**Kick-off: planar biaxial tensile test rig**

Laboratories that work with rubber, film and coated fabric need to stretch a flat, cross-shaped specimen in two directions at once. We will build the biaxial tensile rig for that. Test-system integrators buy it and add a 230 V control cabinet, camera, guard and software for one laboratory at a time. They hang ducts and guards on the stand without drilling it, and they change grips.

**Pulling**
- 2 kN on each of the four arms at once, at up to 25 mm/s.
- The two directions run separately. The specimen's middle stands still.
- Force is read at every grip.
- Standard specimen: 254 mm tip to tip, arms 50 mm wide, 2 mm thick. Other sheets up to 10 mm thick.
- Free length between opposite jaws: from 90 mm or less to 330 mm or more.
- 100,000 full pulls at rated force. Regular greasing without taking an axis apart.
- If power fails, a stretched specimen must not drag the grips inward.

**Place**
- Floor area 1.4 x 1.4 m; mass under 250 kg.
- Specimen 850 to 1,100 mm above the floor, its middle no more than 400 mm from the edge where the operator stands.
- Two-channel emergency stop within 700 mm of that place.
- A clear view of the specimen from below, at least 120 mm across.
- Dry laboratory, 15 to 30 °C, with talc and rubber dust.

**For the integrator**
- Grips join by the common 16 mm socket with an 8 mm cross pin.
- Each axis can be set at least 120 mm nearer the middle, in steps of 50 mm or less.

**Business**
- Ten rigs a year, at a works cost of 30,000 euros without the cabinet.
- We are a small machine shop. The budget pays for one simple die or mould at most, and two fitters build each rig with hand tools.

**Design reasoning**

**What the pull demands**

Each arm needs 2,000 N x 0.025 m/s = 50 W. A pull above the table also bends whatever joins opposite arms. A full pull out and back over 150 mm is 60 turns of a 5 mm screw, so 100,000 pulls make 6 million turns.

**Fitting four long arms into 1.4 m**

1. **The arms lie on the diagonals of a square plate.** Each reaches 835 mm from the middle. Set square to the sides, they would need 1,670 mm. On the diagonals the belt housings' corners span 2 x (835 + 52)/√2 = 1,254 mm. The front also stays free for the operator.

2. **Each arm has its own drive.** Two motors with right- and left-hand screws would also keep the middle still, and cost less. Their screws would have to cross the middle, where the view from below must stay clear. Four equal arms also mean one design made 40 times a year.

3. **The motor folds back over the cylinder.** In line, a coupling of about 40 mm, the gearhead and the motor would end near 1,013 mm from the middle, which makes the rig about 1.47 m wide. A belt at 145 mm centres brings the motor back inside.

**Closing the forces without a heavy frame**

4. **The base is one 6061 plate, 1,220 x 1,220 x 35 mm.** A pair of arms bends it with 2,000 N x (76 + 17.5) mm = 187 N m. If only 300 mm of net width works, that is 3 MPa, so stiffness decides. Steel of equal stiffness would be 24 mm thick and weigh about 245 kg by itself; this plate weighs about 120 kg. A frame of beams would need its joints aligned, while the plate has all the arms' holes drilled in one setting.

5. **A notch lets the operator in.** Its inner edge is 328 mm from the middle, and its flanks run parallel to the front arms. A 145 mm opening with a loose cover gives the view from below.

6. **The stand carries only weight,** because the pull closes in the plate. Slotted 45 mm profile takes the integrator's fittings undrilled. There is no front rail, which leaves room for feet.

**150 mm of stroke in a short cylinder**

7. **A rolled 16 x 5 ball screw pulls a keyed rod.** At 90 % efficiency, 2 kN needs 2,000 x 0.005/(2π x 0.9) = 1.8 N m. A sliding screw of about 35 % would hold without a brake, but it needs 4.5 N m, or 0.45 N m at the motor even before gear losses. The 100 W motor gives 0.32 N m.

8. **The drive is a 10:1 gearhead and a 1:1 toothed belt.** The motor gives about 0.2 N m at rated pull, and the gearhead is rated at 5 N m. Speed is 3,000/10 x 5/60 = 25 mm/s.

9. **A brake sits in each motor.** Without losses, 2 kN turns the rotor back with 0.16 N m. The brake holds 0.4 N m.

10. **The barrel is an extruded 6063 section, 75 mm square and 322 mm long.** It uses the one die we may buy, and has its sensor slots and screw ports as extruded. The length adds up: front sleeve 40, bumper 5, carrier and nut flange 65, stroke 150, rear bumper 8, bearing block 52, and 1 mm spare at each end.

11. **The rod runs in a 40 mm bush in front and on two guide rings behind, in the honed bore.** An acetal key takes the screw's torque: 1.8 N m at 30 mm is 60 N, about 2 MPa on its flank. Two 7201 bearings, back to back, hold the screw, which the specimen loads in tension, so it cannot buckle.

**Holding and measuring the specimen**

12. **A screw turned with a hex key closes each grip.** Powered grips would need valves and hoses that the cost aim doesn't carry. 15 N m on M14 presses with about 5.4 kN. Two faces then need a friction of 0.19 for 2 kN, so the jaws are serrated.

13. **The jaws are hardenable 420 stainless, each in one piece with two posts.** The posts carry the pull into the aluminium body. Four posts share 2 kN. Even if a jaw were free to tilt, 500 N x 18.5 mm gives about 310 MPa at the post's tapped section. The posts aren't yet shown to bear that: annealed 420 yields at about 350 MPa, and the model names no hardening. Before release the hardness must be set, and the posts worked out with their notches for 100,000 pulls and for the 4.6 kN of an overload.

14. **A 5 kN load cell sits behind each grip.** The drives' current limit is also 5 kN. An overload trip brakes the drives at 3 kN. From full speed against a stiff specimen the force should end near 4.6 kN; this is an estimate to be tested.

**Keeping motor noise out of the force signals**

15. **Sensors and motors get separate outlets.** Sensor leads end in a box under the plate that carries 24 V at most and holds the amplifiers. Motor cables go to two panels in the rear corners, those of the front arms in saddles of their own. Each cell's lead has a free loop for the stroke.

**Making ten a year**

- Plate: routed, then drilled, reamed and tapped.
- Legs and rails: sawn profile, tapped in the core.
- Feet, drive plate, belt housing, grip body: milled 6061, anodised.
- Rod, rod end, cell stud, grip adapter: turned steel, blackened.
- Covers, box, panels, gaskets: laser-cut; box and panels folded.
- Bought: motors, gearheads, ball screws, belts, bearings, cells, bush, seals, switches, connectors.

**Assembly and service**

1. Build the stand, lower the 120 kg plate onto it from a hoist, by lifting eyes in its M16 holes, and bolt it on.
2. Join screw, nut, carrier and bearing block; add rod and rod end, and tighten both joints to 50 N m.
3. Slide this unit into the barrel from behind; close it with front cap and drive plate.
4. Mount gearhead, motor, pulleys and belt. Set the belt to 100 N with the eccentric, then fit housing and cover.
5. Fit cell and grip; dowel and bolt each arm to the plate, then level the grip on a gauge block.
6. Hang box and panels; lay the cables.

To grease, run the axis 70 mm out and unscrew the breather through the 25 mm hole in the plate under it. The nut's nipple lies straight above it. Push aside any cable that hangs under the hole. Each arm has five such holes, one for each of its places. With the breather under the nipple's zero position, the jaws of an arm set 120 mm inward would have to pass the middle by 27 mm, and its hole would lie only 10 mm from a dowel's, cutting into it.

**Check against the brief**

- 2 kN on each arm: met in motor, gearhead and screw; grip hold to be tested on each kind of sheet.
- 25 mm/s: met, with no reserve.
- Separate directions, still middle: met by four drives, with opposite arms commanded alike.
- Force at every grip: met.
- Specimen: met; the jaws open 12.8 mm.
- Free length: met. Jaw noses stand 76 to 376 mm apart; the small screws in them take 5 mm off.
- 100,000 pulls: met for bearings, (7.6/2)³ = 55 million turns, and for the screw, (13.5/2)³ = 307 million, against 6 million. The jaw posts' fatigue is still to be worked out; belt, gearhead, guides and post holes to be tested.
- Greasing: met at the home position and up to 120 mm inward; at the last step, 160 mm, only with shorter grips.
- Power failure: met, the brake's 0.4 N m against 0.16 N m.
- Floor area: met, about 1.27 m over the cable loops.
- Mass: met, estimated at 195 kg.
- Specimen height 976 mm and reach 328 mm: met.
- Emergency stop: met, with one NC contact for each of two channels, about 530 mm away in plan, inside the front right leg.
- View from below: met, 145 mm.
- Dust: wiper, gaskets and breather fitted; to be tested.
- 15 to 30 °C: not shown; the bought parts' data sheets must be checked for it.
- Grip joint: met, 16 mm socket and 8 mm cross pin.
- Axes set inward: met, 160 mm in steps of 40. With these grips, 120 mm inward leaves about 40 mm of stroke and the last step hardly any; shorter grips give more.
- One die, hand tools: met, with a hoist for the plate.
- Cost: not costed; prices of the bought parts and the shop's hours must be added up against the 30,000 euros before release. Hand clamps, a rolled screw, stock profile and four equal arms serve it.

**Trade-offs I accept**

- At the inner end of travel the guides are close together. Their play, 0.065 mm over 97 mm, lets an empty grip droop about 0.3 mm.
- The plate's bending enters any stretch counted from motor turns; the camera should measure strain.
- An arm moved inward loses its plate dowels, and needs aligning and new travel limits. At 160 mm inward these grips keep the axis from coming in to the 70 mm at which it is greased.
- The belt housings overhang the plate's edges by 17 mm.
- There is no slip clutch, so overload protection is electronic.

design.py (build123d, millimetres) builds the pieces and their assembly, and ends with product, the parts list, where each made piece names the folder of its shop programs. Its other words: bodies: what moves as one, the first standing still; joins: how the copies of a body hold; joints: a tree, each at 0 in the pose drawn; stops: copies that meet at the end of a range; couples: gears, screws, belts and cables; followers: pushed along until they touch; springs: their two ends; cables: drawn only; order: each copy with the way it comes from, and how far; show: about six seconds of the product at work; bends: pressed aside as the other moves; in_place: wound, tied or threaded where it sits; yearly: how many are made in a year; spec: the ratings, loads, sizes and flows of such a product; drives: what moves each axis; tools: tool points with their payload; tolerances: datums, sizes and fits that matter, by piece. Part 1 of 3:

FILE: design.py
"""Planar biaxial tensile test rig: four servo-driven ball screw cylinders on a notched plate."""
import math

from build123d import *


# ---------------------------------------------------------------- shop standards
PITCH = {2.5: 0.45, 3: 0.5, 4: 0.7, 5: 0.8, 6: 1, 8: 1.25, 12: 1.75, 14: 2, 16: 2}
CORE = {2.5: 2.05, 4: 3.3, 5: 4.2, 6: 5, 8: 6.8, 12: 10.2, 14: 12, 16: 14}  # tap drills
CLEAR = {4: 4.5, 5: 5.5, 6: 6.6, 8: 9, 12: 13.5}
COUNTERBORE = {4: 8, 5: 10, 6: 11, 12: 20}
CAP_HEAD = {2.5: (4.5, 2), 3: (5.5, 2.5), 4: (7, 3), 5: (8.5, 4), 6: (10, 5), 8: (13, 6), 12: (18, 10), 14: (21, 12)}  # ISO 4762: head, key
POINT = 140  # drill point
LEAD_IN = 0.5
FINE = 1.5  # pitch of all fine threads in the load train
PILOT_PLAY = 0.04
DOWEL_FIT = 0.02  # a dowel's hole is reamed so much under size to press it, or over size to let it slip
LOW = (Align.CENTER, Align.CENTER, Align.MIN)
HIGH = (Align.CENTER, Align.CENTER, Align.MAX)

# ---------------------------------------------------------------- base plate
TOP = 900  # working height
PLATE, PLATE_T, PLATE_EDGE, PLATE_CORNER = 1220, 35, 1, 8
NOTCH_DEPTH, NOTCH_INNER, NOTCH_R = 282, 322, 40
ARM_ANGLES = (135, 45, -45, -135)
ROW_GAP, ROW_PITCH, ROW_HOLES, ROW_THREAD, ROW_DRILL = 95, 40, 5, 16, 20
FEET_AT = (490, 765)  # radii of the cylinder feet: the outermost hole of each group
CABLE_HOLE, CABLE_HOLE_AT = 64, (528, 328)
LIFT_HOLES = [(0, 572), (-572, 0), (572, 0), (0, -286)]
EDGE_HOLE_X, EDGE_THREAD, EDGE_DRILL = 529, 20, 26
WELL, WELL_DEPTH, WELL_BORE = 165, 18, 145
COVER_T, COVER_PLAY, HOOK_HOLE, HOOK_AT = 6, 1, 6, (-10, 24)
DOWEL, DOWEL_L, DOWEL_IN_BARREL = 8, 30, 5  # from the barrel through the foot into the riser
HOME_DOWEL_L, DOWEL_DEPTH = 22, 9.5  # from the riser into the plate; taken out when an arm is moved along its hole rows
DOWEL_SLOT_W, DOWEL_SLOT_RUN = 8.05, 1.5  # the outer one stands in a slot, so that the two don't bind

# ---------------------------------------------------------------- stand
LEG, LEG_AT, LEG_Z, LEG_SCREW_SINK = 45, 580, 50, 13
LEG_L, RAIL_L = TOP - PLATE_T - LEG_Z, 2 * LEG_AT - LEG
SIDE_RAIL_Z, REAR_RAIL_Z = 695, 210
PROFILE_R, PROFILE_LIP, PROFILE_THREAD, FOOT_STUD = 3, 6, 34, 78
PROFILE_SLOT = [(5, -1), (5, PROFILE_LIP), (10.25, PROFILE_LIP), (10.25, 8), (5.5, 12.5)]  # half a slot 10: across, deep

# ---------------------------------------------------------------- one arm: X across, Y up from the load line, Z the radius from the centre
LINE = 76  # load line above the plate
TRAVEL = (-55, 95)  # between the two limit switches
OVERRUN = 1  # from the end of the travel to a bumper
FOOT_W, FOOT_L, RISER_H, FOOT_EAR, FOOT_SCREW_X, FOOT_SINK = 120, 30, 20, 12, 22, 8
BARREL, BARREL_R, BARREL_AT, BARREL_L, BARREL_BORE = 75, 8, 459, 322, 56
FOOT_H = LINE - BARREL / 2 - RISER_H
PILOT, PILOT_L, SLEEVE = BARREL_BORE - PILOT_PLAY, 8, 55  # front cap and bearing block centre in the honed bore that the guide rings run in
PORT_X, PORT_Y, PORT_THREAD = 30.5, 21, 17
SLOT_X, SLOT_MOUTH, SLOT_LIP, SLOT_W, SLOT_DEPTH = 13.5, 5, 1.5, 8, 6.5
KEYWAY_W, KEYWAY_TOP, KEYWAY_R = 10, 32, 0.2
FOOT_THREAD, FOOT_DRILL, BARREL_DOWEL_DEPTH = 11.5, 13.5, 6
BREATHER_AT, BREATHER_D, BREATHER_PITCH = 690, 10, 1  # under the nut's nipple when the axis stands 70 mm out, which an arm set 120 mm inward can still reach
GREASE_HOLE = 25  # in the plate, under the breather at each of the arm's places: a socket and a straight grease gun reach up through it
CAP, CAP_T, CAP_SLEEVE_L, CAP_SINK, CAP_BORE = 78, 14, 40, 6.5, 41
CAP_AT = BARREL_AT - CAP_T
BUSH_D, BUSH_L, WIPER_D, WIPER_L = 44, 40, 50, 7
ROD, ROD_PLAY, ROD_BORE, ROD_AT, ROD_END_D, ROD_END_T = 40, 0.05, 30, 325, 39.9, 8
JOINT_PILOT, JOINT_PILOT_L, JOINT_THREAD, JOINT_L, RELIEF = 34, 4, 33, 20, 3  # both ends of the rod
ROD_FLATS, ROD_FLATS_L, ROD_END_FLATS = 38, 10, 36  # for spanners; they stay outside the wiper
ROD_RECESS, ROD_RECESS_DEPTH = 28, 3
FRONT_BUMPER_T, REAR_BUMPER_T, REAR_BUMPER_D, REAR_BUMPER_SINK = 5, 10, 28, 2
CARRIER_AT = BARREL_AT + CAP_SLEEVE_L + FRONT_BUMPER_T + OVERRUN - TRAVEL[0]
ROD_L = CARRIER_AT - ROD_AT - ROD_END_T
CARRIER_D, CARRIER_L, CARRIER_BORE, CARRIER_THREAD, CARRIER_DRILL = 55, 55, 20, 12, 15
RING_T, RING_W, RING_GROOVE, RINGS_AT, RING_PLAY = 1.5, 9.7, 10, (4, 41), 0.08
RING_ROOT = BARREL_BORE - RING_PLAY - 2 * RING_T
SPANNER_HOLE, SPANNER_HOLE_DEPTH, SPANNER_HOLE_AT = 5.2, 6, 19  # for a hook spanner on the carrier
KEY_W, KEY_L, KEY_H, KEY_FLOOR, KEY_AT, KEY_PLAY = 10, 20, 9.5, 22, 27.5, 0.1
MAGNET_D, MAGNET_T, MAGNET_POCKET, MAGNET_FLOOR = 6, 3, 6.1, 23.5
SWITCH_L, CLIP_L, CLIPS_AT = 28, 12, (521, 709)
SWITCH_REACH = 9  # a limit switch trips so far before the magnet is under it
SCREW_D, LEAD, SCREW_AT, SCREW_L = 16, 5, 480, 270  # rolled ball screw
JOURNAL, JOURNAL_L, JOURNAL_THREAD, TIP, TIP_L = 12, 36, 17, 10, 11
NUT_D, NUT_L, NUT_FLANGE, NUT_FLANGE_T, NUT_FLATS, NUT_PCD = 28, 40, 48, 10, 40, 38  # flanged nut to DIN 69051
NUT_ANGLES = (0, 45, 135, 180, 225, 315)
NUT_AT = CARRIER_AT + CARRIER_L
TIP_BUSH_D, TIP_BUSH_L, TIP_BUSH_PLAY = 29.6, 8, 0.1
BEARING_D, BEARING_W, BEARINGS_AT = 32, 10, SCREW_AT + SCREW_L  # 7201
PLATE_AT = BARREL_AT + BARREL_L
BLOCK_AT = NUT_AT + NUT_FLANGE_T + TRAVEL[1] + OVERRUN + REAR_BUMPER_T - REAR_BUMPER_SINK
BLOCK_PILOT = 2  # into the drive plate
BLOCK_L = PLATE_AT + BLOCK_PILOT - BLOCK_AT
BLOCK_BORE, BLOCK_RELIEF, BLOCK_PCD, BLOCK_THREAD, BLOCK_DRILL = 20, 27, 46, 13, 16
RETAINER_THREAD, RETAINER_L, RETAINER_NOSE, RETAINER_BORE, RETAINER_SLOT = 35, 12, 4.5, 26, (4, 2)
HOUSING_W, HOUSING_H, HOUSING_R, HOUSING_Y = 104, 254, 5, 72  # HOUSING_Y: its middle
DRIVE_PLATE_T, HOUSING_T, HOUSING_WALL, BELT_COVER_T = 12, 40, 5, 2
GASKET_T, GASKET_W, REBATE, REBATE_W = 3, 3, 2, 3.3  # foam, squeezed by a third when the housing seats metal to metal
BOSS_INSET, BOSS_R, BOSS_BLEND = 6, 7, 8.5
BOSS_X, BOSS_Y = HOUSING_W / 2 - BOSS_INSET, HOUSING_H / 2 - BOSS_INSET
COVER_SCREWS = [(x, HOUSING_Y + y) for x in (-BOSS_X, BOSS_X) for y in (-BOSS_Y, 0, BOSS_Y)]
HOUSING_DOWELS, HOUSING_DOWEL, HOUSING_DOWEL_DEPTH = [(0, HOUSING_Y - BOSS_Y), (0, HOUSING_Y + BOSS_Y)], 4, 7
HOUSING_SCREWS = [(side * BOSS_X, HOUSING_Y + side * 31) for side in (-1, 1)]  # they keep the housing on while its cover is off
HOUSING_BOSS_R, HOUSING_SINK, HOUSING_THREAD, HOUSING_DRILL = 9, 27, 8.5, 10
CENTRES, TENSION = 145, 3  # screw to motor axis, and the play of the tension slots
SHAFT_HOLE, BLOCK_SINK, PORT_SINK = 30, 5, 6
TEETH, BELT_PITCH, BELT_W, SHAFT, SHAFT_L = 30, 5, 15, 10, 26  # HTD 5M
PULLEY_AT, PULLEY_HUB, PULLEY_L, PULLEY_FLANGE = BEARINGS_AT + JOURNAL_L, 8, 28, 1.5
PULLEY_WASHER_D, PULLEY_WASHER_T = 16, 3  # it bridges the pulley's bore under a screw tightened to 3 N m
GEAR_D, GEAR_L, GEAR_RATIO = 50, 41.5, 10
GEAR_PILOT, GEAR_PILOT_L, GEAR_PCD, GEAR_THREAD, GEAR_SHAFT, GEAR_SHAFT_L, GEAR_SEAT = 35, 4, 44, 8, 12, 18, 6.5
GEAR_AT = PULLEY_AT - GEAR_SEAT
BRACKET_D, BRACKET_LIP = 56, 3.5
BRACKET_L = PLATE_AT + DRIVE_PLATE_T - GEAR_AT + BRACKET_LIP
BRACKET_W, BRACKET_H, BRACKET_R, BRACKET_T, BRACKET_BORE, BRACKET_SINK, BRACKET_PLAY = 84, 68, 8, 4, 26, 4.5, 0.4  # its flange, inside the housing
BRACKET_SCREWS = [(x, y) for x in (-35, 35) for y in (-14, 14)]  # beside the belt, where a key reaches them
ECCENTRIC_D, ECCENTRIC_FLATS, ECCENTRIC_H, ECCENTRIC_HOLE, ECCENTRIC_POCKET = 20, 13, 9, 5.3, 25  # it lifts the bracket to tighten the belt
ECCENTRIC_AT = (0, CENTRES - (BRACKET_H + ECCENTRIC_D) / 2)
ADAPTER_T, MOTOR, MOTOR_L, MOTOR_BOLTS, MOTOR_FLANGE_T, MOTOR_PILOT, MOTOR_SHAFT = 21, 48, 118, 38, 7, 30, 9
MOTOR_AT = GEAR_AT - GEAR_L - ADAPTER_T
ROTOR_D, ROTOR_L, ROTOR_Z, BRAKE_D, BRAKE_L, BRAKE_Z = 24, 32, -18, 38, 26, -62
MOTOR_SOCKET_X, MOTOR_SOCKET_Y, MOTOR_SOCKET_Z, MOTOR_SOCKET_L, MOTOR_PLUG_L = 11, -42, -108, 18, 58
CELL_D, CELL_L, CELL_AT, CELL_HUB, CELL_THREAD = 70, 44, 241, 3, 16  # M16 x 1.5 at both ends
CELL_SOCKET_Z, CELL_SOCKET_X, CELL_PLUG_L = 13, 40, 42
PLUG_CLAMP_T, PLUG_CLAMP_Y, PLUG_CLAMP_Z, SCREEN_LUG_L = 8, 7, 35, 14
STUD_D, STUD_L, STUD_REAR, STUD_FRONT, STUD_FLATS, STUD_FLATS_L = 21, 31, 20, 28, 18, 14
ADAPTER_D, ADAPTER_BODY, ADAPTER_CONE, ADAPTER_NECK, ADAPTER_STUD, ADAPTER_FLATS = 38, 10, 9, 25, 16, 34
LOCK_THREAD, LOCK_D, LOCK_T, LOCK_HOLE, LOCK_HOLE_DEPTH = 20, 28, 7, 3, 2
GRIP_AT, GRIP_L, GRIP_W, GRIP_H, GRIP_BACK, GRIP_SLOPE, GRIP_EDGE = 95, 109, 45, 92, 28, 27, 2
THROAT, THROAT_L, GRIP_SOCKET, GRIP_SOCKET_L, PIN, PIN_Z = 38, 65, 16, 25, 8, 14  # PIN_Z: from the grip's back
CLAMP_Z, CLAMP_D, CLAMP_L, CLAMP_TURNS, ANVIL_L = 13, 14, 70, 21, 35
INSERT_D, INSERT_CORE, INSERT_L, INSERT_SINK = 16.6, 14.5, 21, 3  # wire thread insert M14 x 1.5 d, DIN 8140, sunk clear of the screw's plain shank
GUIDE_X, GUIDE_D, GUIDE_L, GUIDE_HEAD, GUIDE_TIP, GUIDE_POCKET, GUIDE_SINK = 15.5, 5, 16, 9, 6, 9.5, 19
GUIDE_HOLE, POST_PLAY, POST_L, POST_ROOT, POST_THREAD, POST_DRILL = 7, 0.15, 22, 1, 7.5, 9.5  # a jaw's two posts carry its pull into the body
POST_D = GUIDE_HOLE - POST_PLAY
SIDE_HOLES, SIDE_HOLE_Y, SIDE_THREAD = (31, 72), 37, 12
JAW_W, JAW_L, JAW_T, JAW_NOSE = 50, 34, 6, 15
FACING_Y, FACING_Z, FACING_THREAD, FACING_DRILL = 10, 3.4, 6, 7.5  # two screws in the nose, which hold a facing strip when one is used
TOOTH_PITCH, TOOTH_DEPTH = 2, 0.8
SPECIMEN_W, SPECIMEN_SPAN, SPECIMEN_T, SPECIMEN_R, BITE = 50, 254, 2, 2, 0.5
JAW_Y = SPECIMEN_T / 2 - BITE
JAW_SHUT, JAW_LIFT = -2 * JAW_Y, round(THROAT / 2 - JAW_Y - JAW_T - 0.7 * POST_ROOT, 1)  # from tooth on tooth until the posts' roots meet the body
SPRING_D, SPRING_WIRE, SPRING_COILS, SPRING_FREE = 9, 0.8, 7, 32
SPRING_SEAT = GRIP_H / 2 - GUIDE_SINK
SPRING_L = JAW_Y + JAW_T + POST_L + GUIDE_L - SPRING_SEAT

# ---------------------------------------------------------------- emergency stop, inside the front right leg
STOP_W, STOP_H, STOP_T, STOP_FLOOR, STOP_Z = 72, 68, 70, 6, TOP - 119

# ---------------------------------------------------------------- under the plate
UNDER = TOP - PLATE_T
BOX_W, BOX_D, BOX_H, BOX_Y, BOX_T, BOX_BEND, BOX_FLANGE, BOX_RELIEF = 300, 200, 60, 450, 1.5, 1.5, 24, 4  # for signals only; it hangs by its floor and opens downward
BOX_SCREWS = [(x, y) for x in (-110, 110) for y in (-84, 84)]
LID_SCREWS, LID_HOLE, CLINCH_HOLE = [(x, side * (BOX_D / 2 + 14)) for x in (-110, 110) for side in (-1, 1)], 5.5, 5.4
SIGNAL_SOCKETS_X, LEAD_PITCH, SOCKET_Z = (-30, 30), 28, 32
LEADS_Y = [(k - 2.5) * LEAD_PITCH for k in range(6)]  # each end: cell, switch, switch of the front arm, then of the rear arm
MOTOR_SOCKET_D, SIGNAL_SOCKET_D, SWITCH_SOCKET_D = 20, 16, 10
BOARD_W, BOARD_D, BOARD_T, BOARD_Y, BOARD_INSET, STANDOFF_L, STANDOFF_D = 160, 130, 1.6, -20, 5, 8, 4.2
BOARD_HOLES = [(x * (BOARD_W / 2 - BOARD_INSET), y * (BOARD_D / 2 - BOARD_INSET)) for x in (-1, 0, 1) for y in (-1, 1)] + [(-62, -4), (62, -4)]
TERMINAL_X, TERMINALS_Y = 73, (-45, -27, -11, 8, 27, 43)  # in the order of the leads
OUTLET_Y, OUTLETS_X = 58, (-36, 26)
PANEL_W, PANEL_H, PANEL_FOOT, PANEL_T, PANEL_AT, PANEL_PITCH = 184, 84, 44, 3, (460, 588), 36  # one in each rear corner, for the motors' cables
PANEL_HOLES_X = [k * PANEL_PITCH for k in range(-2, 3)]  # from the middle of the rig outward: stop button or spare, front arm, rear arm
PANEL_SCREWS = [(side * 1.5 * PANEL_PITCH, -28) for side in (-1, 1)]
SIGNAL_LANE, MOTOR_LANE, SADDLES_Y = 340, 480, (-170, 170)
SADDLES, SADDLE_W, SADDLE_H, SADDLE_EAR, SADDLE_T = [(side * x, y) for side in (-1, 1) for x in (SIGNAL_LANE, MOTOR_LANE) for y in SADDLES_Y], 64, 22, 43, 2
EARTH_Z, EARTH_STUD_L, PLATE_EARTH, LUG_T, LUG_L, TOOTHED_T, EARTH_NUT_T = 66, 35, (310, 575), 0.8, 18, 0.7, 5.2
UNDER_THREAD, UNDER_DRILL = 13, 16
SADDLE_SCREWS = [(x + side * SADDLE_EAR, y) for x, y in SADDLES for side in (-1, 1)]
UNDER_HOLES = [(x, BOX_Y + y) for x, y in BOX_SCREWS] + SADDLE_SCREWS
UNDER_HOLES += [(side * x, y) for side in (-1, 1) for x, y in [PLATE_EARTH, *[(PANEL_AT[0] + u, PANEL_AT[1] + v) for u, v in PANEL_SCREWS]]]


def polar(radius, angle):
    return radius * math.cos(math.radians(angle)), radius * math.sin(math.radians(angle))


def on_plate(angle, radius, across=0):
    """A point of the plate, by its arm."""
    (x, y), (u, v) = polar(radius, angle), polar(across, angle + 90)
    return x + u, y + v


ROW_POINTS = [on_plate(a, foot - k * ROW_PITCH, side * ROW_GAP / 2) for a in ARM_ANGLES for side in (-1, 1) for foot in FEET_AT for k in range(ROW_HOLES)]
DOWEL_POINTS = [on_plate(a, FEET_AT[0]) for a in ARM_ANGLES]
GREASE_POINTS = [on_plate(a, BREATHER_AT - k * ROW_PITCH) for a in ARM_ANGLES for k in range(ROW_HOLES)]
QUADRANTS = [(-1, 1), (1, 1), (1, -1), (-1, -1)]  # in the order of the arms
LEG_POINTS = [(a * LEG_AT, b * LEG_AT) for a, b in QUADRANTS]
CABLE_POINTS = [(a * CABLE_HOLE_AT[0], b * CABLE_HOLE_AT[1]) for a, b in QUADRANTS]
PORTS = [(a * PORT_X, b * PORT_Y) for a, b in QUADRANTS]
NUT_HOLES = [polar(NUT_PCD / 2, a) for a in NUT_ANGLES]
BLOCK_HOLES = [polar(BLOCK_PCD / 2, a) for a in ARM_ANGLES]
GEAR_HOLES = [polar(GEAR_PCD / 2, a) for a in ARM_ANGLES]
MOTOR_HOLES = [(a * MOTOR_BOLTS / 2, b * MOTOR_BOLTS / 2) for a, b in QUADRANTS]
TEETH_AT = [-JAW_NOSE + TOOTH_PITCH * k for k in range(1, JAW_L // TOOTH_PITCH)]
POSTS = [(0, -GUIDE_X), (0, GUIDE_X)]
FACING_SCREWS = [Location((-JAW_NOSE, y, FACING_Z), (0, -90, 0)) for y in (-FACING_Y, FACING_Y)]


# ---------------------------------------------------------------- features that many pieces share
def revolved(outline):
    """A solid of revolution about Z from (diameter, z) corners."""
    return Solid.revolve(Face(Wire.make_polygon([(d / 2, 0, z) for d, z in outline])), 360, Axis.Z)


def drilled(d, depth, mouth=0):
    """A blind hole that ends in the drill's point, from z = 0 down."""
    top = [(d + 2 * mouth, 0), (d, -mouth)] if mouth else [(d, 0)]
    return revolved([(0, 0), *top, (d, -depth), (0, -depth - d / 2 / math.tan(math.radians(POINT / 2)))])


def tapped(size, thread, depth):
    """A blind tapped hole, from z = 0 down."""
    core = CORE[size]
    return revolved([(0, 0), (size, 0), (size, -thread), (core, -thread), (core, -depth), (0, -depth - core / 2 / math.tan(math.radians(POINT / 2)))])


def root(d, pitch=FINE):
    """The floor of a male thread's relief."""
    return round(d - 1.6 * pitch, 1)


def male_thread(d, shoulder, tip):
    """Corners of a fine male thread with its relief and chamfer, from the shoulder to the tip."""
    way = math.copysign(1, tip - shoulder)
    return [(root(d), shoulder), (root(d), shoulder + way * RELIEF), (d, shoulder + way * RELIEF), (d, tip - way), (d - 2, tip)]


def rod_spigot():
    """Corners of the pilot and thread that go into either end of the rod, from z = 0 up."""
    pilot = JOINT_PILOT - PILOT_PLAY
    return [(pilot, 0), (pilot, JOINT_PILOT_L - LEAD_IN), (pilot - 2 * LEAD_IN, JOINT_PILOT_L), *male_thread(JOINT_THREAD, JOINT_PILOT_L, JOINT_L)]


def spanner_flats(across, z0, z1):
    """What two flats on the x sides take from a round piece."""
    return [Solid.make_box(across, 2 * across, z1 - z0, Plane((x, -across, z0))) for x in (-1.5 * across, across / 2)]


# ---------------------------------------------------------------- base plate and stand
def plate_outline():
    half, mouth = PLATE / 2, NOTCH_INNER / 2 + NOTCH_DEPTH
    with BuildSketch() as outline:
        Polygon((-half, -half), (-mouth, -half), (-NOTCH_INNER / 2, NOTCH_DEPTH - half), (NOTCH_INNER / 2, NOTCH_DEPTH - half), (mouth, -half), (half, -half), (half, half), (-half, half), align=None)
        fillet(outline.vertices().filter_by_position(Axis.X, -mouth - 1, mouth + 1), NOTCH_R)
        fillet([v for v in outline.vertices() if abs(v.X) > half - 1], PLATE_CORNER)
    return outline.sketch


def make_base_plate():
    with BuildPart() as plate:
        extrude(plate_outline(), amount=PLATE_T, dir=(0, 0, -1))
        chamfer(plate.edges().filter_by(Plane.XY), PLATE_EDGE)
        CounterBoreHole(WELL_BORE / 2, WELL / 2, WELL_DEPTH)
        with Locations(*CABLE_POINTS), Locations(Pos(), Location((0, 0, -PLATE_T), (180, 0, 0))):
            CounterSinkHole(CABLE_HOLE / 2, CABLE_HOLE / 2 + PLATE_EDGE, counter_sink_angle=90)
        with Locations(*GREASE_POINTS):  # under the barrels
            Hole(GREASE_HOLE / 2)
        with Locations(*LIFT_HOLES):  # M16 for lifting eyes
            CounterSinkHole(8, 8 + PLATE_EDGE, counter_sink_angle=90)
        with Locations(*ROW_POINTS):
            add(tapped(8, ROW_THREAD, ROW_DRILL), mode=Mode.SUBTRACT)
        with Locations(*DOWEL_POINTS):
            add(drilled(DOWEL + DOWEL_FIT, DOWEL_DEPTH, LEAD_IN), mode=Mode.SUBTRACT)
        with BuildSketch():
            with PolarLocations(FEET_AT[1], len(ARM_ANGLES), ARM_ANGLES[0]):
                SlotCenterToCenter(DOWEL_SLOT_RUN, DOWEL_SLOT_W)
        extrude(amount=-DOWEL_DEPTH, mode=Mode.SUBTRACT)
        with Locations(*LEG_POINTS):  # under the belt housings
            CounterBoreHole(CLEAR[12] / 2, COUNTERBORE[12] / 2, LEG_SCREW_SINK)
        with Locations(*[Location((x, -PLATE / 2, -PLATE_T / 2), (90, 0, 0)) for x in (-EDGE_HOLE_X, EDGE_HOLE_X)]):
            add(tapped(16, EDGE_THREAD, EDGE_DRILL), mode=Mode.SUBTRACT)
        with Locations(*[Location((x, y, -PLATE_T), (180, 0, 0)) for x, y in UNDER_HOLES]):
            add(tapped(6, UNDER_THREAD, UNDER_DRILL), mode=Mode.SUBTRACT)
    return plate.part


def make_centre_cover():
    with BuildPart() as cover:
        Cylinder((WELL - COVER_PLAY) / 2, COVER_T, align=LOW)
        with Locations(HOOK_AT):
            Hole(HOOK_HOLE / 2)
    return cover.part


def profile_section():
    """Aluminium system profile 45 x 45 with 10 mm slots."""
    with BuildSketch() as slot:
        Polygon(*[(-deep, across) for across, deep in PROFILE_SLOT], *[(-deep, -across) for across, deep in reversed(PROFILE_SLOT)], align=None)
    with BuildSketch() as section:
        RectangleRounded(LEG, LEG, PROFILE_R)
        with PolarLocations(LEG / 2, 4):
            add(slot.sketch, mode=Mode.SUBTRACT)
        Circle(CORE[12] / 2, mode=Mode.SUBTRACT)
        with GridLocations(LEG - 11, LEG - 11, 2, 2):  # corner voids
            RectangleRounded(5, 5, 1, mode=Mode.SUBTRACT)
    return section.sketch


def tapped_profile(length):
    with BuildPart() as bar:
        extrude(profile_section(), amount=length, dir=(0, 0, 1))
        for z, align in ((0, LOW), (length, HIGH)):
            with Locations((0, 0, z)):
                Cylinder(6, PROFILE_THREAD, align=align, mode=Mode.SUBTRACT)
    return bar.part


def make_front_leg():
    with BuildPart() as leg:
        add(tapped_profile(LEG_L))
        with Locations(Plane.XZ.offset(LEG / 2)), Locations((0, SIDE_RAIL_Z)):
            CounterBoreHole(CLEAR[12] / 2, COUNTERBORE[12] / 2, LEG_SCREW_SINK)
    return leg.part


def make_rear_leg():
    with BuildPart() as leg:
        add(make_front_leg())
        for turn in (90, -90):  # sunk on both sides, so that it serves left and right
            with Locations(Rot(0, 0, turn) * Plane.XZ.offset(LEG / 2).location), Locations((0, REAR_RAIL_Z)):
                CounterBoreHole(CLEAR[12] / 2, COUNTERBORE[12] / 2, LEG_SCREW_SINK)
    return leg.part


def make_rail():
    return tapped_profile(RAIL_L)


# ---------------------------------------------------------------- cylinder
def make_riser():
    with BuildPart() as riser:
        Box(FOOT_W, FOOT_L, RISER_H, align=LOW)
        with GridLocations(ROW_GAP, 0, 2, 1):
            Hole(CLEAR[8] / 2)
        Hole((DOWEL + DOWEL_FIT) / 2)
    return riser.part


def make_cylinder_foot():
    with BuildPart() as foot:
        Box(FOOT_W, FOOT_L, FOOT_EAR, align=LOW)
        Box(BARREL, FOOT_L, FOOT_H, align=LOW)
        with GridLocations(ROW_GAP, 0, 2, 1):
            Hole(CLEAR[8] / 2)
        Hole((DOWEL - DOWEL_FIT) / 2)
        with Locations(Rot(180, 0, 0)), GridLocations(2 * FOOT_SCREW_X, 0, 2, 1):
            CounterBoreHole(CLEAR[6] / 2, COUNTERBORE[6] / 2, FOOT_SINK)
    return foot.part


TOP_SLOTS = {side: Pos(side * SLOT_X, BARREL / 2) for side in (-1, 1)}
SIDE_SLOTS = {side: Location((side * BARREL / 2, 0, 0), (0, 0, -side * 90)) for side in (-1, 1)}


def barrel_section(stock=0):
    """stock: what the extrusion leaves on each wall of the bore and the keyway."""
    with BuildSketch() as slot:
        Rectangle(SLOT_MOUTH, 2 * SLOT_DEPTH - 2)
        with Locations((0, -(SLOT_DEPTH + SLOT_LIP) / 2)):
            RectangleRounded(SLOT_W, SLOT_DEPTH - SLOT_LIP, 0.5)
    with BuildSketch() as section:
        RectangleRounded(BARREL, BARREL, BARREL_R)
        Circle(BARREL_BORE / 2 - stock, mode=Mode.SUBTRACT)
        with Locations((0, KEYWAY_TOP / 2)):
            RectangleRounded(KEYWAY_W - 2 * stock, KEYWAY_TOP - 2 * stock, KEYWAY_R + stock, mode=Mode.SUBTRACT)
        with Locations(*TOP_SLOTS.values(), *SIDE_SLOTS.values()):
            add(slot.sketch, mode=Mode.SUBTRACT)
        with Locations(*PORTS):
            Circle(CORE[6] / 2, mode=Mode.SUBTRACT)
    return section.sketch


def make_barrel():
    mouth = revolved([(0, 0), (BARREL_BORE + 2 * LEAD_IN, 0), (BARREL_BORE - 2 * LEAD_IN, -2 * LEAD_IN), (0, -2 * LEAD_IN)])
    with BuildPart() as barrel:
        extrude(barrel_section(), amount=BARREL_L, dir=(0, 0, 1))
        with Locations(Rot(180, 0, 0), Pos(0, 0, BARREL_L)):
            add(mouth, mode=Mode.SUBTRACT)
            with Locations(*PORTS):
                Cylinder(3, PORT_THREAD, align=HIGH, mode=Mode.SUBTRACT)
        with Locations(Plane.XZ.offset(BARREL / 2)):  # the underside
            with Locations(*[(0, foot - BARREL_AT) for foot in FEET_AT]):
                add(drilled(DOWEL + DOWEL_FIT, BARREL_DOWEL_DEPTH, LEAD_IN), mode=Mode.SUBTRACT)
                with GridLocations(2 * FOOT_SCREW_X, 0, 2, 1):
                    add(tapped(6, FOOT_THREAD, FOOT_DRILL), mode=Mode.SUBTRACT)
            with Locations((0, BREATHER_AT - BARREL_AT)):
                Cylinder(BREATHER_D / 2, BARREL / 2, align=HIGH, mode=Mode.SUBTRACT)
    return barrel.part


def cap_outline():
    return [(PILOT, CAP_T), (PILOT, CAP_T + PILOT_L), (SLEEVE, CAP_T + PILOT_L + 1), (SLEEVE, CAP_T + CAP_SLEEVE_L)]


def make_front_cap():
    end = CAP_T + CAP_SLEEVE_L
    with BuildPart() as cap:
        with BuildSketch():
            RectangleRounded(CAP, CAP, BARREL_R)
        extrude(amount=CAP_T)
        add(revolved([(0, CAP_T), *cap_outline(), (0, end)]))
        add(revolved([(0, 0), (WIPER_D + 2 * LEAD_IN, 0), (WIPER_D, LEAD_IN), (WIPER_D, WIPER_L), (CAP_BORE, WIPER_L), (CAP_BORE, end - BUSH_L), (BUSH_D, end - BUSH_L), (BUSH_D, end - LEAD_IN), (BUSH_D + 2 * LEAD_IN, end), (0, end)]), mode=Mode.SUBTRACT)
        with Locations(Rot(180, 0, 0)), Locations(*PORTS):
            CounterBoreHole(CLEAR[6] / 2, COUNTERBORE[6] / 2, CAP_SINK)
    return cap.part


def rod_socket():
    """Corners of the pilot bore, thread and run-out in either end of the rod, from z = 0 up."""
    floor = JOINT_L + 1 + RELIEF
    return [(JOINT_PILOT + 2 * LEAD_IN, 0), (JOINT_PILOT, LEAD_IN), (JOINT_PILOT, JOINT_PILOT_L + 1), (JOINT_THREAD, JOINT_PILOT_L + 1), (JOINT_THREAD, floor - RELIEF), (JOINT_THREAD + 0.4, floor - RELIEF), (JOINT_THREAD + 0.4, floor), (ROD_BORE, floor)]


def make_rod():
    d = ROD - ROD_PLAY
    with BuildPart() as rod:
        add(revolved([*rod_socket(), *[(bore, ROD_L - z) for bore, z in reversed(rod_socket())], (d, ROD_L), (d, 0)]))
        add(spanner_flats(ROD_FLATS, 0, ROD_FLATS_L), mode=Mode.SUBTRACT)
    return rod.part


def make_rod_end():
    floor = ROD_RECESS_DEPTH - ROD_END_T
    with BuildPart() as end:
        add(revolved([(CELL_THREAD, floor), (ROD_RECESS, floor), (ROD_RECESS, -ROD_END_T), (ROD_END_D - 2, -ROD_END_T), (ROD_END_D, 1 - ROD_END_T), (ROD_END_D, 0), *rod_spigot(), (CELL_THREAD, JOINT_L)]))
        add(spanner_flats(ROD_END_FLATS, -ROD_END_T, 0), mode=Mode.SUBTRACT)
    return end.part


def carrier_outline():
    grooves = [p for z in RINGS_AT for p in ((CARRIER_D, z), (RING_ROOT, z), (RING_ROOT, z + RING_GROOVE), (CARRIER_D, z + RING_GROOVE))]
    return [*[(d, -z) for d, z in reversed(rod_spigot())], (CARRIER_D - 2 * LEAD_IN, 0), (CARRIER_D, LEAD_IN), *grooves, (CARRIER_D, CARRIER_L - LEAD_IN), (CARRIER_D - 2 * LEAD_IN, CARRIER_L)]


def carrier_bore():
    floor = CARRIER_L - NUT_L - 2
    return [(NUT_D + 2 * LEAD_IN, CARRIER_L), (NUT_D, CARRIER_L - LEAD_IN), (NUT_D, floor), (CARRIER_BORE, floor)]


def make_nut_carrier():
    with BuildPart() as carrier:
        add(revolved([*carrier_outline(), *carrier_bore(), (CARRIER_BORE, -JOINT_L)]))
        with Locations(*[(x, y, CARRIER_L) for x, y in NUT_HOLES]):
            add(tapped(5, CARRIER_THREAD, CARRIER_DRILL), mode=Mode.SUBTRACT)
        with BuildSketch(Plane.XZ.offset(-KEY_FLOOR)):
            with Locations((0, KEY_AT)):
                SlotOverall(KEY_L, KEY_W, rotation=90)
        extrude(amount=-KEY_H, mode=Mode.SUBTRACT)
        with Locations(Location((MAGNET_FLOOR, 0, KEY_AT), (0, 90, 0))):
            Cylinder(MAGNET_POCKET / 2, CARRIER_D, align=LOW, mode=Mode.SUBTRACT)
        with Locations(Location((CARRIER_D / 2, 0, SPANNER_HOLE_AT), (0, 90, 0))):
            add(drilled(SPANNER_HOLE, SPANNER_HOLE_DEPTH), mode=Mode.SUBTRACT)
    return carrier.part


def make_guide_key():
    with BuildPart() as key:
        with BuildSketch():
            SlotOverall(KEY_L - KEY_PLAY, KEY_W - KEY_PLAY)
        extrude(amount=KEY_H)
        chamfer(key.edges().group_by(Axis.Z)[-1], LEAD_IN)
    return key.part


def make_tip_bushing():
    with BuildPart() as bushing:
        Cylinder(TIP_BUSH_D / 2, TIP_BUSH_L - TIP_BUSH_PLAY, align=LOW)
        chamfer(bushing.edges().filter_by(GeomType.CIRCLE), 1)
        Hole((TIP + TIP_BUSH_PLAY) / 2)
    return bushing.part


def block_outline():
    step = BLOCK_L - BLOCK_PILOT - PILOT_L
    return [(SLEEVE - 2, 0), (SLEEVE, 1), (SLEEVE, step - 1), (PILOT, step), (PILOT, BLOCK_L - LEAD_IN), (PILOT - 2 * LEAD_IN, BLOCK_L)]


BLOCK_SHOULDER = BEARINGS_AT - BLOCK_AT
BLOCK_SEAT_END = BLOCK_SHOULDER + 2 * BEARING_W + 1


def block_bore():
    return [(RETAINER_THREAD, BLOCK_L), (RETAINER_THREAD, BLOCK_SEAT_END + RELIEF), (RETAINER_THREAD + 0.4, BLOCK_SEAT_END + RELIEF), (RETAINER_THREAD + 0.4, BLOCK_SEAT_END),
            (BEARING_D + 1.4, BLOCK_SEAT_END), (BEARING_D, BLOCK_SEAT_END - 0.7), (BEARING_D, BLOCK_SHOULDER), (BLOCK_RELIEF, BLOCK_SHOULDER), (BLOCK_RELIEF, BLOCK_SHOULDER - RELIEF),
            (BLOCK_BORE, BLOCK_SHOULDER - RELIEF), (BLOCK_BORE, REAR_BUMPER_SINK), (REAR_BUMPER_D + 0.2, REAR_BUMPER_SINK), (REAR_BUMPER_D + 0.2, 0)]


def make_bearing_block():
    with BuildPart() as block:
        add(revolved([*block_outline(), *block_bore()]))
        with Locations(*[(x, y, BLOCK_L) for x, y in BLOCK_HOLES]):
            add(tapped(5, BLOCK_THREAD, BLOCK_DRILL), mode=Mode.SUBTRACT)
    return block.part


def retainer_outline():
    nose = BEARING_D - 0.4
    return [(nose, 0), (nose, RETAINER_NOSE), (RETAINER_THREAD - 2, RETAINER_NOSE), (RETAINER_THREAD, RETAINER_NOSE + 1), (RETAINER_THREAD, RETAINER_L - 1), (RETAINER_THREAD - 2, RETAINER_L)]


def make_bearing_retainer():
    with BuildPart() as retainer:
        add(revolved([*retainer_outline(), (RETAINER_BORE, RETAINER_L), (RETAINER_BORE, 0)]))
        with Locations((0, 0, RETAINER_L)):  # slots for the spanner
            Box(2 * RETAINER_THREAD, *RETAINER_SLOT, align=HIGH, mode=Mode.SUBTRACT)
    return retainer.part


# ---------------------------------------------------------------- belt drive
def housing_outline():
    with BuildSketch() as outline:
        with Locations((0, HOUSING_Y)):
            RectangleRounded(HOUSING_W, HOUSING_H, HOUSING_R)
    return outline.sketch


def housing_room():
    with BuildSketch() as room:
        with Locations((0, HOUSING_Y)):
            Rectangle(HOUSING_W - 2 * HOUSING_WALL, HOUSING_H - 2 * HOUSING_WALL)
        with Locations(*COVER_SCREWS, *HOUSING_DOWELS):
            Circle(BOSS_R, mode=Mode.SUBTRACT)
        with Locations(*HOUSING_SCREWS):
            Circle(HOUSING_BOSS_R, mode=Mode.SUBTRACT)
        fillet([v for v in room.vertices() if sum(e.geom_type == GeomType.LINE for e in room.edges() if v in e.vertices()) == 1], BOSS_BLEND)
    return room.sketch


def round_the_room(by):
    with BuildSketch() as wider:
        offset(housing_room(), amount=by)
    return wider.sketch


def make_drive_plate():
    with BuildPart() as plate:
        extrude(housing_outline(), amount=DRIVE_PLATE_T)
        Hole(SHAFT_HOLE / 2)
        add(revolved([(0, 0), (BARREL_BORE + 2 * LEAD_IN, 0), (BARREL_BORE, LEAD_IN), (BARREL_BORE, BLOCK_PILOT), (0, BLOCK_PILOT)]), mode=Mode.SUBTRACT)
        with Locations((0, 0, DRIVE_PLATE_T)):
            with Locations(*BLOCK_HOLES):
                CounterBoreHole(CLEAR[5] / 2, COUNTERBORE[5] / 2, BLOCK_SINK)
            with Locations(*PORTS):
                CounterBoreHole(CLEAR[6] / 2, COUNTERBORE[6] / 2, PORT_SINK)
            with Locations(*COVER_SCREWS, ECCENTRIC_AT, *[(x, CENTRES + y) for x, y in BRACKET_SCREWS]):
                Hole(2.5)
            with Locations(*HOUSING_DOWELS):
                add(drilled(HOUSING_DOWEL - DOWEL_FIT, HOUSING_DOWEL_DEPTH), mode=Mode.SUBTRACT)
            with Locations(*HOUSING_SCREWS):
                add(tapped(4, HOUSING_THREAD, HOUSING_DRILL), mode=Mode.SUBTRACT)
        with BuildSketch(Plane.XY.offset(DRIVE_PLATE_T)):  # the gearhead's bracket slides in this pocket and slot to tighten the belt
            with Locations((0, CENTRES)):
                RectangleRounded(BRACKET_W + BRACKET_PLAY, BRACKET_H + BRACKET_PLAY + TENSION, BRACKET_R)
            with Locations(ECCENTRIC_AT):
                Circle(ECCENTRIC_POCKET / 2)
        extrude(amount=-BRACKET_T, mode=Mode.SUBTRACT)
        with BuildSketch():
            with Locations((0, CENTRES)):
                SlotCenterToCenter(TENSION, BRACKET_D + BRACKET_PLAY, rotation=90)
        extrude(amount=DRIVE_PLATE_T, mode=Mode.SUBTRACT)
    return plate.part


def make_belt_housing():
    with BuildPart() as housing:
        extrude(housing_outline(), amount=HOUSING_T)
        extrude(housing_room(), amount=HOUSING_T, dir=(0, 0, 1), mode=Mode.SUBTRACT)
        for z in (0, HOUSING_T - REBATE):
            extrude(Pos(0, 0, z) * round_the_room(REBATE_W), amount=REBATE, dir=(0, 0, 1), mode=Mode.SUBTRACT)
        with Locations(*COVER_SCREWS):
            Hole(CLEAR[5] / 2)
        with Locations(*[(x, y, HOUSING_T) for x, y in HOUSING_SCREWS]):
            CounterBoreHole(CLEAR[4] / 2, COUNTERBORE[4] / 2, HOUSING_SINK)
        with Locations(*[Location((x, y, 0), (180, 0, 0)) for x, y in HOUSING_DOWELS]):
            add(drilled(HOUSING_DOWEL + 0.2, HOUSING_DOWEL_DEPTH, LEAD_IN), mode=Mode.SUBTRACT)
    return housing.part


def make_cover_gasket():
    with BuildPart() as gasket:
        extrude(round_the_room(GASKET_W), amount=GASKET_T, dir=(0, 0, 1))
        extrude(housing_room(), amount=GASKET_T, dir=(0, 0, 1), mode=Mode.SUBTRACT)
    return gasket.part


def make_belt_cover():
    with BuildPart() as cover:
        extrude(housing_outline(), amount=BELT_COVER_T)
        with Locations(*COVER_SCREWS):
            Hole(CLEAR[5] / 2)
    return cover.part


BRACKET_CUP, BRACKET_FLOOR = GEAR_D + BRACKET_PLAY, BRACKET_LIP + GEAR_PILOT_L + 0.5


def make_gearhead_bracket():
    with BuildPart() as bracket:
        Cylinder(BRACKET_D / 2, BRACKET_L, align=LOW)
        chamfer(bracket.edges().sort_by(Axis.Z)[0], LEAD_IN)
        with BuildSketch(Plane.XY.offset(BRACKET_L)):
            RectangleRounded(BRACKET_W, BRACKET_H, BRACKET_R)
            with Locations(*BRACKET_SCREWS):
                SlotCenterToCenter(TENSION, CLEAR[5], rotation=90, mode=Mode.SUBTRACT)
        extrude(amount=-BRACKET_T)
        add(revolved([(0, 0), (BRACKET_CUP, 0), (BRACKET_CUP, BRACKET_LIP), (GEAR_PILOT + 2 * LEAD_IN, BRACKET_LIP), (GEAR_PILOT, BRACKET_LIP + LEAD_IN), (GEAR_PILOT, BRACKET_FLOOR), (0, BRACKET_FLOOR)]), mode=Mode.SUBTRACT)
        Hole(BRACKET_BORE / 2)
        with Locations(*[(x, y, BRACKET_L) for x, y in GEAR_HOLES]):
            CounterBoreHole(CLEAR[4] / 2, COUNTERBORE[4] / 2, BRACKET_SINK)
    return bracket.part


def make_belt_eccentric():
    """Half a turn about its screw takes the bracket through the length of its slots."""
    with BuildPart() as eccentric:
        with Locations((TENSION / 2, 0)):
            Cylinder(ECCENTRIC_D / 2, BRACKET_T, align=LOW)
        add(hexagon(ECCENTRIC_FLATS, BRACKET_T, ECCENTRIC_H))
        Hole(ECCENTRIC_HOLE / 2)
    return eccentric.part


# ---------------------------------------------------------------- load train and grip
def stud_outline():
    front = male_thread(CELL_THREAD, -STUD_L, -STUD_L - STUD_FRONT)
    return [*reversed(front), (STUD_D - 2, -STUD_L), (STUD_D, 1 - STUD_L), (STUD_D, 0), *male_thread(CELL_THREAD, 0, STUD_REAR)]


def make_cell_stud():
    with BuildPart() as stud:
        add(revolved([(0, -STUD_L - STUD_FRONT), *stud_outline(), (0, STUD_REAR)]))
        with Locations(*[(x * (STUD_FLATS + STUD_D) / 2, 0, -STUD_L / 2) for x in (-1, 1)]):
            Box(STUD_D, STUD_D, STUD_FLATS_L, mode=Mode.SUBTRACT)
    return stud.part


GRIP_ADAPTER_AT, ADAPTER_PILOT = CELL_AT - CELL_HUB, GRIP_SOCKET - 0.06
GRIP_BACK_Z = GRIP_AT + GRIP_L - GRIP_ADAPTER_AT  # the grip's back, seen from the adapter's seat


def adapter_outline():
    neck, pilot, tip = -ADAPTER_BODY - ADAPTER_CONE, ADAPTER_PILOT, GRIP_BACK_Z - GRIP_SOCKET_L + 1
    return [(pilot - 2, tip), (pilot, tip + 1), (pilot, GRIP_BACK_Z + 0.5), *reversed(male_thread(LOCK_THREAD, neck, GRIP_BACK_Z + 0.5)), (ADAPTER_NECK, neck),
            (ADAPTER_D, -ADAPTER_BODY), (ADAPTER_D, -1), (ADAPTER_D - 2, 0), *male_thread(CELL_THREAD, 0, ADAPTER_STUD)]


def make_grip_adapter():
    """It is matched to its load cell: flats and pin hole are cut in line with the cell's socket, so that the plug points sideways when the grip is level."""
    outline = adapter_outline()
    with BuildPart() as adapter:
        add(revolved([(0, outline[0][1]), *outline, (0, ADAPTER_STUD)]))
        with Locations(*[(x * (ADAPTER_FLATS + ADAPTER_D) / 2, 0, 0) for x in (-1, 1)]):
            Box(ADAPTER_D, ADAPTER_D, 2 * ADAPTER_D, mode=Mode.SUBTRACT)
        with Locations(Location((0, 0, GRIP_BACK_Z - PIN_Z), (0, 90, 0))):
            Hole(PIN / 2)
    return adapter.part


def make_lock_ring():
    with BuildPart() as ring:
        Cylinder(LOCK_D / 2, LOCK_T, align=LOW)
        chamfer(ring.edges().filter_by(GeomType.CIRCLE), LEAD_IN)
        Hole(LOCK_THREAD / 2)
        with Locations(*[Rot(0, 0, a) * Location((LOCK_D / 2, 0, LOCK_T / 2), (0, 90, 0)) for a in (0, 90, 180, 270)]):  # for a hook spanner
            add(drilled(LOCK_HOLE, LOCK_HOLE_DEPTH), mode=Mode.SUBTRACT)
    return ring.part


def grip_outline():
    """Seen from the side: x from the mouth to the back, y up."""
    half = [(0, GRIP_H / 2 - GRIP_EDGE), (GRIP_EDGE, GRIP_H / 2), (GRIP_L - GRIP_SLOPE, GRIP_H / 2), (GRIP_L, GRIP_BACK / 2)]
    with BuildSketch() as outline:
        Polygon(*[(x, -y) for x, y in half], *reversed(half), align=None)
        SlotOverall(2 * THROAT_L, THROAT, mode=Mode.SUBTRACT)
    return outline.sketch


GRIP_SIDE_HOLES = [(x, y) for x in SIDE_HOLES for y in (-SIDE_HOLE_Y, SIDE_HOLE_Y)]


def make_grip_body():
    with BuildPart() as grip:
        extrude(grip_outline(), amount=GRIP_W / 2, both=True)
        with Locations(*GRIP_SIDE_HOLES):  # M6 for a specimen gauge
            Hole(CORE[6] / 2)
            for z, align in ((GRIP_W / 2, HIGH), (-GRIP_W / 2, LOW)):
                with Locations((0, 0, z)):
                    Cylinder(3, SIDE_THREAD, align=align, mode=Mode.SUBTRACT)
        with Locations((GRIP_L - PIN_Z, 0)):
            Hole(PIN / 2)
        with Locations(Location((GRIP_L, 0, 0), (0, 90, 0))):  # 16 mm socket with an 8 mm cross pin, as on common test grips
            add(drilled(GRIP_SOCKET, GRIP_SOCKET_L, LEAD_IN), mode=Mode.SUBTRACT)
        for side, thread_d in ((1, INSERT_D), (-1, CLAMP_D)):  # the clamp screw's insert above, the anvil screw below
            with Locations(Location((CLAMP_Z, side * GRIP_H / 2, 0), (-side * 90, 0, 0))):
                Cylinder(thread_d / 2, GRIP_H / 2, align=HIGH, mode=Mode.SUBTRACT)
                with Locations(*POSTS):
                    CounterBoreHole(GUIDE_HOLE / 2, GUIDE_POCKET / 2, GUIDE_SINK, depth=GRIP_H / 2)
    return grip.part


def make_jaw():
    with BuildPart() as jaw:
        with Locations((JAW_L / 2 - JAW_NOSE, 0)):
            Box(JAW_L, JAW_W, JAW_T, align=LOW)
        with Locations(*[(x, y, JAW_T) for x, y in POSTS]):
            Cylinder(POST_D / 2, POST_L, align=LOW)
        fillet(jaw.edges().filter_by(GeomType.CIRCLE).group_by(Axis.Z)[0], POST_ROOT)
        chamfer(jaw.edges().group_by(Axis.Z)[-1], LEAD_IN)
        with Locations(*[(x, y, JAW_T + POST_L) for x, y in POSTS]):
            add(tapped(4, POST_THREAD, POST_DRILL), mode=Mode.SUBTRACT)
        with BuildSketch(Plane.XZ):  # serration
            with Locations(*[(x, 0) for x in TEETH_AT]):
                RegularPolygon(TOOTH_DEPTH, 4)
        extrude(amount=JAW_W, both=True, mode=Mode.SUBTRACT)
        with Locations(*FACING_SCREWS):
            add(tapped(2.5, FACING_THREAD, FACING_DRILL), mode=Mode.SUBTRACT)
    return jaw.part


def make_jaw_spring():
    return make_ring(SPRING_D, SPRING_D - 2 * SPRING_WIRE, SPRING_L)


def make_specimen():
    with BuildPart() as specimen:
        with BuildSketch() as cross:
            Rectangle(SPECIMEN_SPAN, SPECIMEN_W)
            Rectangle(SPECIMEN_W, SPECIMEN_SPAN)
            fillet(cross.vertices().sort_by_distance((0, 0, 0))[:4], SPECIMEN_R)
        extrude(amount=SPECIMEN_T)
    return specimen.part


# ---------------------------------------------------------------- connector box
LEAD_HOLES = [(y, SWITCH_SOCKET_D if k % 3 else SIGNAL_SOCKET_D) for k, y in enumerate(LEADS_Y)]
BOX_HOLE_PLAY, BOX_SCREW_HOLE = 0.4, 8


def make_connector_box():
    x, y, outer = BOX_W / 2, BOX_D / 2, BOX_BEND + BOX_T
    with BuildPart() as box:
        with BuildSketch(Plane.YZ) as hat:  # floor, long walls and flanges
            half = [(y, 0), (y, BOX_H - BOX_T), (y + BOX_FLANGE, BOX_H - BOX_T), (y + BOX_FLANGE, BOX_H), (y - BOX_T, BOX_H), (y - BOX_T, BOX_T)]
            Polygon(*half, *[(-a, b) for a, b in reversed(half)], align=None)
            for corners, radius in (((half[0], half[4]), outer), ((half[1], half[5]), BOX_BEND)):
                fillet([v for v in hat.vertices() if (round(abs(v.X), 2), round(v.Y, 2)) in corners], radius)
        extrude(amount=x - BOX_RELIEF, both=True)
        with BuildSketch(Plane.XZ) as channel:  # end walls
            half = [(x, 0), (x, BOX_H - 1), (x - BOX_T, BOX_H - 1), (x - BOX_T, BOX_T)]
            Polygon(*half, *[(-a, b) for a, b in reversed(half)], align=None)
            for corner, radius in ((half[0], outer), (half[3], BOX_BEND)):
                fillet([v for v in channel.vertices() if (round(abs(v.X), 2), round(v.Y, 2)) == corner], radius)
        extrude(amount=y - BOX_RELIEF, both=True)
        with Locations(*BOX_SCREWS):
            Hole(BOX_SCREW_HOLE / 2)
        with Locations(*[(a, BOARD_Y + b) for a, b in BOARD_HOLES]):
            Hole(STANDOFF_D / 2)
        with Locations(*LID_SCREWS):
            Hole(CLINCH_HOLE / 2)
        with BuildSketch(Plane.YZ):  # sockets for the arms' leads
            for at, d in LEAD_HOLES:
                with Locations((at, SOCKET_Z)):
                    Circle((d + BOX_HOLE_PLAY) / 2)
        extrude(amount=x, both=True, mode=Mode.SUBTRACT)
        with BuildSketch(Plane.XZ):  # outlets to the cabinet
            with Locations(*[(at, SOCKET_Z) for at in SIGNAL_SOCKETS_X]):
                Circle((SIGNAL_SOCKET_D + BOX_HOLE_PLAY) / 2)
        extrude(amount=-y, mode=Mode.SUBTRACT)
    return box.part

def make_box_lid():
    with BuildPart() as lid:
        with BuildSketch():
            RectangleRounded(BOX_W, BOX_D + 2 * BOX_FLANGE, BOX_RELIEF)
        extrude(amount=BOX_T)
        with Locations(*LID_SCREWS):
            Hole(LID_HOLE / 2)
    return lid.part


def make_outlet_panel():
    """An angle: the foot lies on z = 0, the face with the outlets on y = 0."""
    with BuildPart() as panel:
        with BuildSketch(Plane.YZ) as angle:
            Polygon((0, 0), (0, PANEL_H), (-PANEL_T, PANEL_H), (-PANEL_T, PANEL_T), (-PANEL_FOOT, PANEL_T), (-PANEL_FOOT, 0), align=None)
            for corner, radius in (((-PANEL_T, PANEL_T, 0), PANEL_T), ((0, 0, 0), 2 * PANEL_T)):
                fillet(angle.vertices().sort_by_distance(corner)[0], radius)
        extrude(amount=PANEL_W / 2, both=True)
        with Locations(*PANEL_SCREWS):
            Hole(BOX_SCREW_HOLE / 2)
        with Locations(Plane.XZ):
            with Locations(*[(x, SOCKET_Z) for x in PANEL_HOLES_X]):
                Hole((MOTOR_SOCKET_D + BOX_HOLE_PLAY) / 2)
            with Locations((0, EARTH_Z)):
                Hole(CLEAR[6] / 2)
    return panel.part


def make_amplifier_board():
    with BuildPart() as board:
        Box(BOARD_W, BOARD_D, BOARD_T, align=LOW)
        with Locations(*BOARD_HOLES):
            Hole(1.6)
    return board.part


# ---------------------------------------------------------------- standard parts
def make_ring(d, bore, length):
    with BuildPart() as ring:
        Cylinder(d / 2, length, align=LOW)
        Hole(bore / 2)
    return ring.part


def hexagon(flats, z0, z1):
    corners = [(*polar(flats / math.sqrt(3), a), z0) for a in range(0, 360, 60)]
    return Solid.extrude(Face(Wire.make_polygon(corners)), (0, 0, z1 - z0))


def shank(d, length):
    tip = min(0.6, 0.12 * d)
    return [(0, -length), (d - 2 * tip, -length), (d, tip - length), (d, 0)]


def make_cap_screw(d, length):
    head, key = CAP_HEAD[d]
    with BuildPart() as screw:
        add(revolved([*shank(d, length), (head, 0), (head, 0.9 * d), (0.89 * head, d), (0, d)]))
        add(hexagon(key, 0.45 * d, d), mode=Mode.SUBTRACT)
    return screw.part


def make_button_screw(d, length):
    head, high = 1.9 * d, 0.55 * d
    with BuildPart() as screw:
        with BuildSketch(Plane.XZ):
            with BuildLine():
                Polyline((0.4 * d, high), (0, high), *[(x / 2, z) for x, z in shank(d, length)], (head / 2, 0), (head / 2, 0.08 * d))
                RadiusArc((head / 2, 0.08 * d), (0.4 * d, high), -d)
            make_face()
        revolve(axis=Axis.Z)
        add(hexagon(0.6 * d, 0.2 * d, high), mode=Mode.SUBTRACT)
    return screw.part


def make_anvil_screw():
    with BuildPart() as screw:
        add(revolved([(0, -ANVIL_L), (10, -ANVIL_L), (CLAMP_D, 2 - ANVIL_L), (CLAMP_D, 0), (0, 0)]))
        add(hexagon(6, -10, 0), mode=Mode.SUBTRACT)
    return screw.part


def make_guide_screw():
    """Shoulder screw in the end of a post; its head bears the jaw spring. The shoulder's end lies on z = 0."""
    with BuildPart() as screw:
        add(revolved([*shank(4, GUIDE_TIP), (GUIDE_D, 0), (GUIDE_D, GUIDE_L), (GUIDE_HEAD, GUIDE_L), (GUIDE_HEAD, GUIDE_L + 3.5), (GUIDE_HEAD - 1, GUIDE_L + 4), (0, GUIDE_L + 4)]))
        add(hexagon(2.5, GUIDE_L + 1.5, GUIDE_L + 4), mode=Mode.SUBTRACT)
    return screw.part


def make_clinch_nut():
    with BuildPart() as nut:
        add(revolved([(4, -0.9), (CLINCH_HOLE, -0.9), (CLINCH_HOLE, 0), (7.9, 0), (7.9, 2), (4, 2)]))
    return nut.part


def make_nut(d, flats, high):
    with BuildPart() as nut:
        add(hexagon(flats, 0, high))
        add(revolved([(d, 0), (flats, 0), (1.2 * flats, min(0.06 * flats, high / 4)), (1.2 * flats, high - min(0.06 * flats, high / 4)), (flats, high), (d, high)]), mode=Mode.INTERSECT)
    return nut.part


def make_dowel(d, length):
    with BuildPart() as dowel:
        Cylinder(d / 2, length, align=LOW)
        chamfer(dowel.edges().filter_by(GeomType.CIRCLE), d / 10)
    return dowel.part


def make_stud(d, length):
    with BuildPart() as stud:
        Cylinder(d / 2, length, align=HIGH)
        chamfer(stud.edges().filter_by(GeomType.CIRCLE), d / 10)
    return stud.part


def make_levelling_foot():
    with BuildPart() as foot:
        add(revolved([(0, 0), (80, 0), (80, 6), (34, 18), (12, 18), (12, FOOT_STUD - 1), (10, FOOT_STUD), (0, FOOT_STUD)]))
        add(hexagon(14, 18, 27))
    return foot.part


def make_slot_nut():
    with BuildPart() as nut:
        with BuildSketch(Plane.YZ):
            Polygon((4.9, 3), (-4.9, 3), (-4.9, 0), (-9.5, 0), (-9.5, -2), (-5.5, -6), (5.5, -6), (9.5, -2), (9.5, 0), (4.9, 0), align=None)
        extrude(amount=11, both=True)
        Hole(2)
    return nut.part


# ---------------------------------------------------------------- bought parts of the cylinder
KEYS = {SHAFT: (3, 16, 1.8, 1.4), GEAR_SHAFT: (4, 14, 2.5, 1.8)}  # DIN 6885 A by shaft: width, length, depth in the shaft and in the hub
END_THREAD = 10


def key_place(shaft, length):
    """The floor of the keyway in a pulley seat that begins at z = 0."""
    return Plane((0, shaft / 2 - KEYS[shaft][2], length / 2), x_dir=(0, 0, 1), z_dir=(0, 1, 0)).location


def drive_end(z, shaft, length):
    """Keyway and tapped centre hole of a pulley seat that begins at z."""
    width, long = KEYS[shaft][:2]
    return [Pos(0, 0, z) * key_place(shaft, length) * extrude(SlotOverall(long, width), amount=width), Pos(0, 0, z + length) * tapped(4, END_THREAD, END_THREAD + 2)]


def make_ball_screw():
    """The shoulder that seats on the bearings lies on z = 0; the ball track is drawn as a plain cylinder"""
    tip, groove, end = -SCREW_L - TIP_L, -SCREW_L - TIP_BUSH_L, JOURNAL_L + SHAFT_L
    cuts = drive_end(JOURNAL_L, SHAFT, SHAFT_L)
    with BuildPart() as screw:
        add(revolved([(0, tip), (TIP - 1, tip), (TIP, tip + 0.5), (TIP, groove - 1.1), (TIP - 0.4, groove - 1.1), (TIP - 0.4, groove), (TIP, groove), (TIP, -SCREW_L), (SCREW_D - 1.6, -SCREW_L), (SCREW_D, 0.8 - SCREW_L),
                      (SCREW_D, 0), (JOURNAL, 0), (JOURNAL, JOURNAL_L), (SHAFT, JOURNAL_L), (SHAFT, end - 0.5), (SHAFT - 1, end), (0, end)]))
        add(cuts, mode=Mode.SUBTRACT)
        add(hexagon(5, tip, tip + 6), mode=Mode.SUBTRACT)  # a key holds it here while the lock nut is tightened
    return screw.part
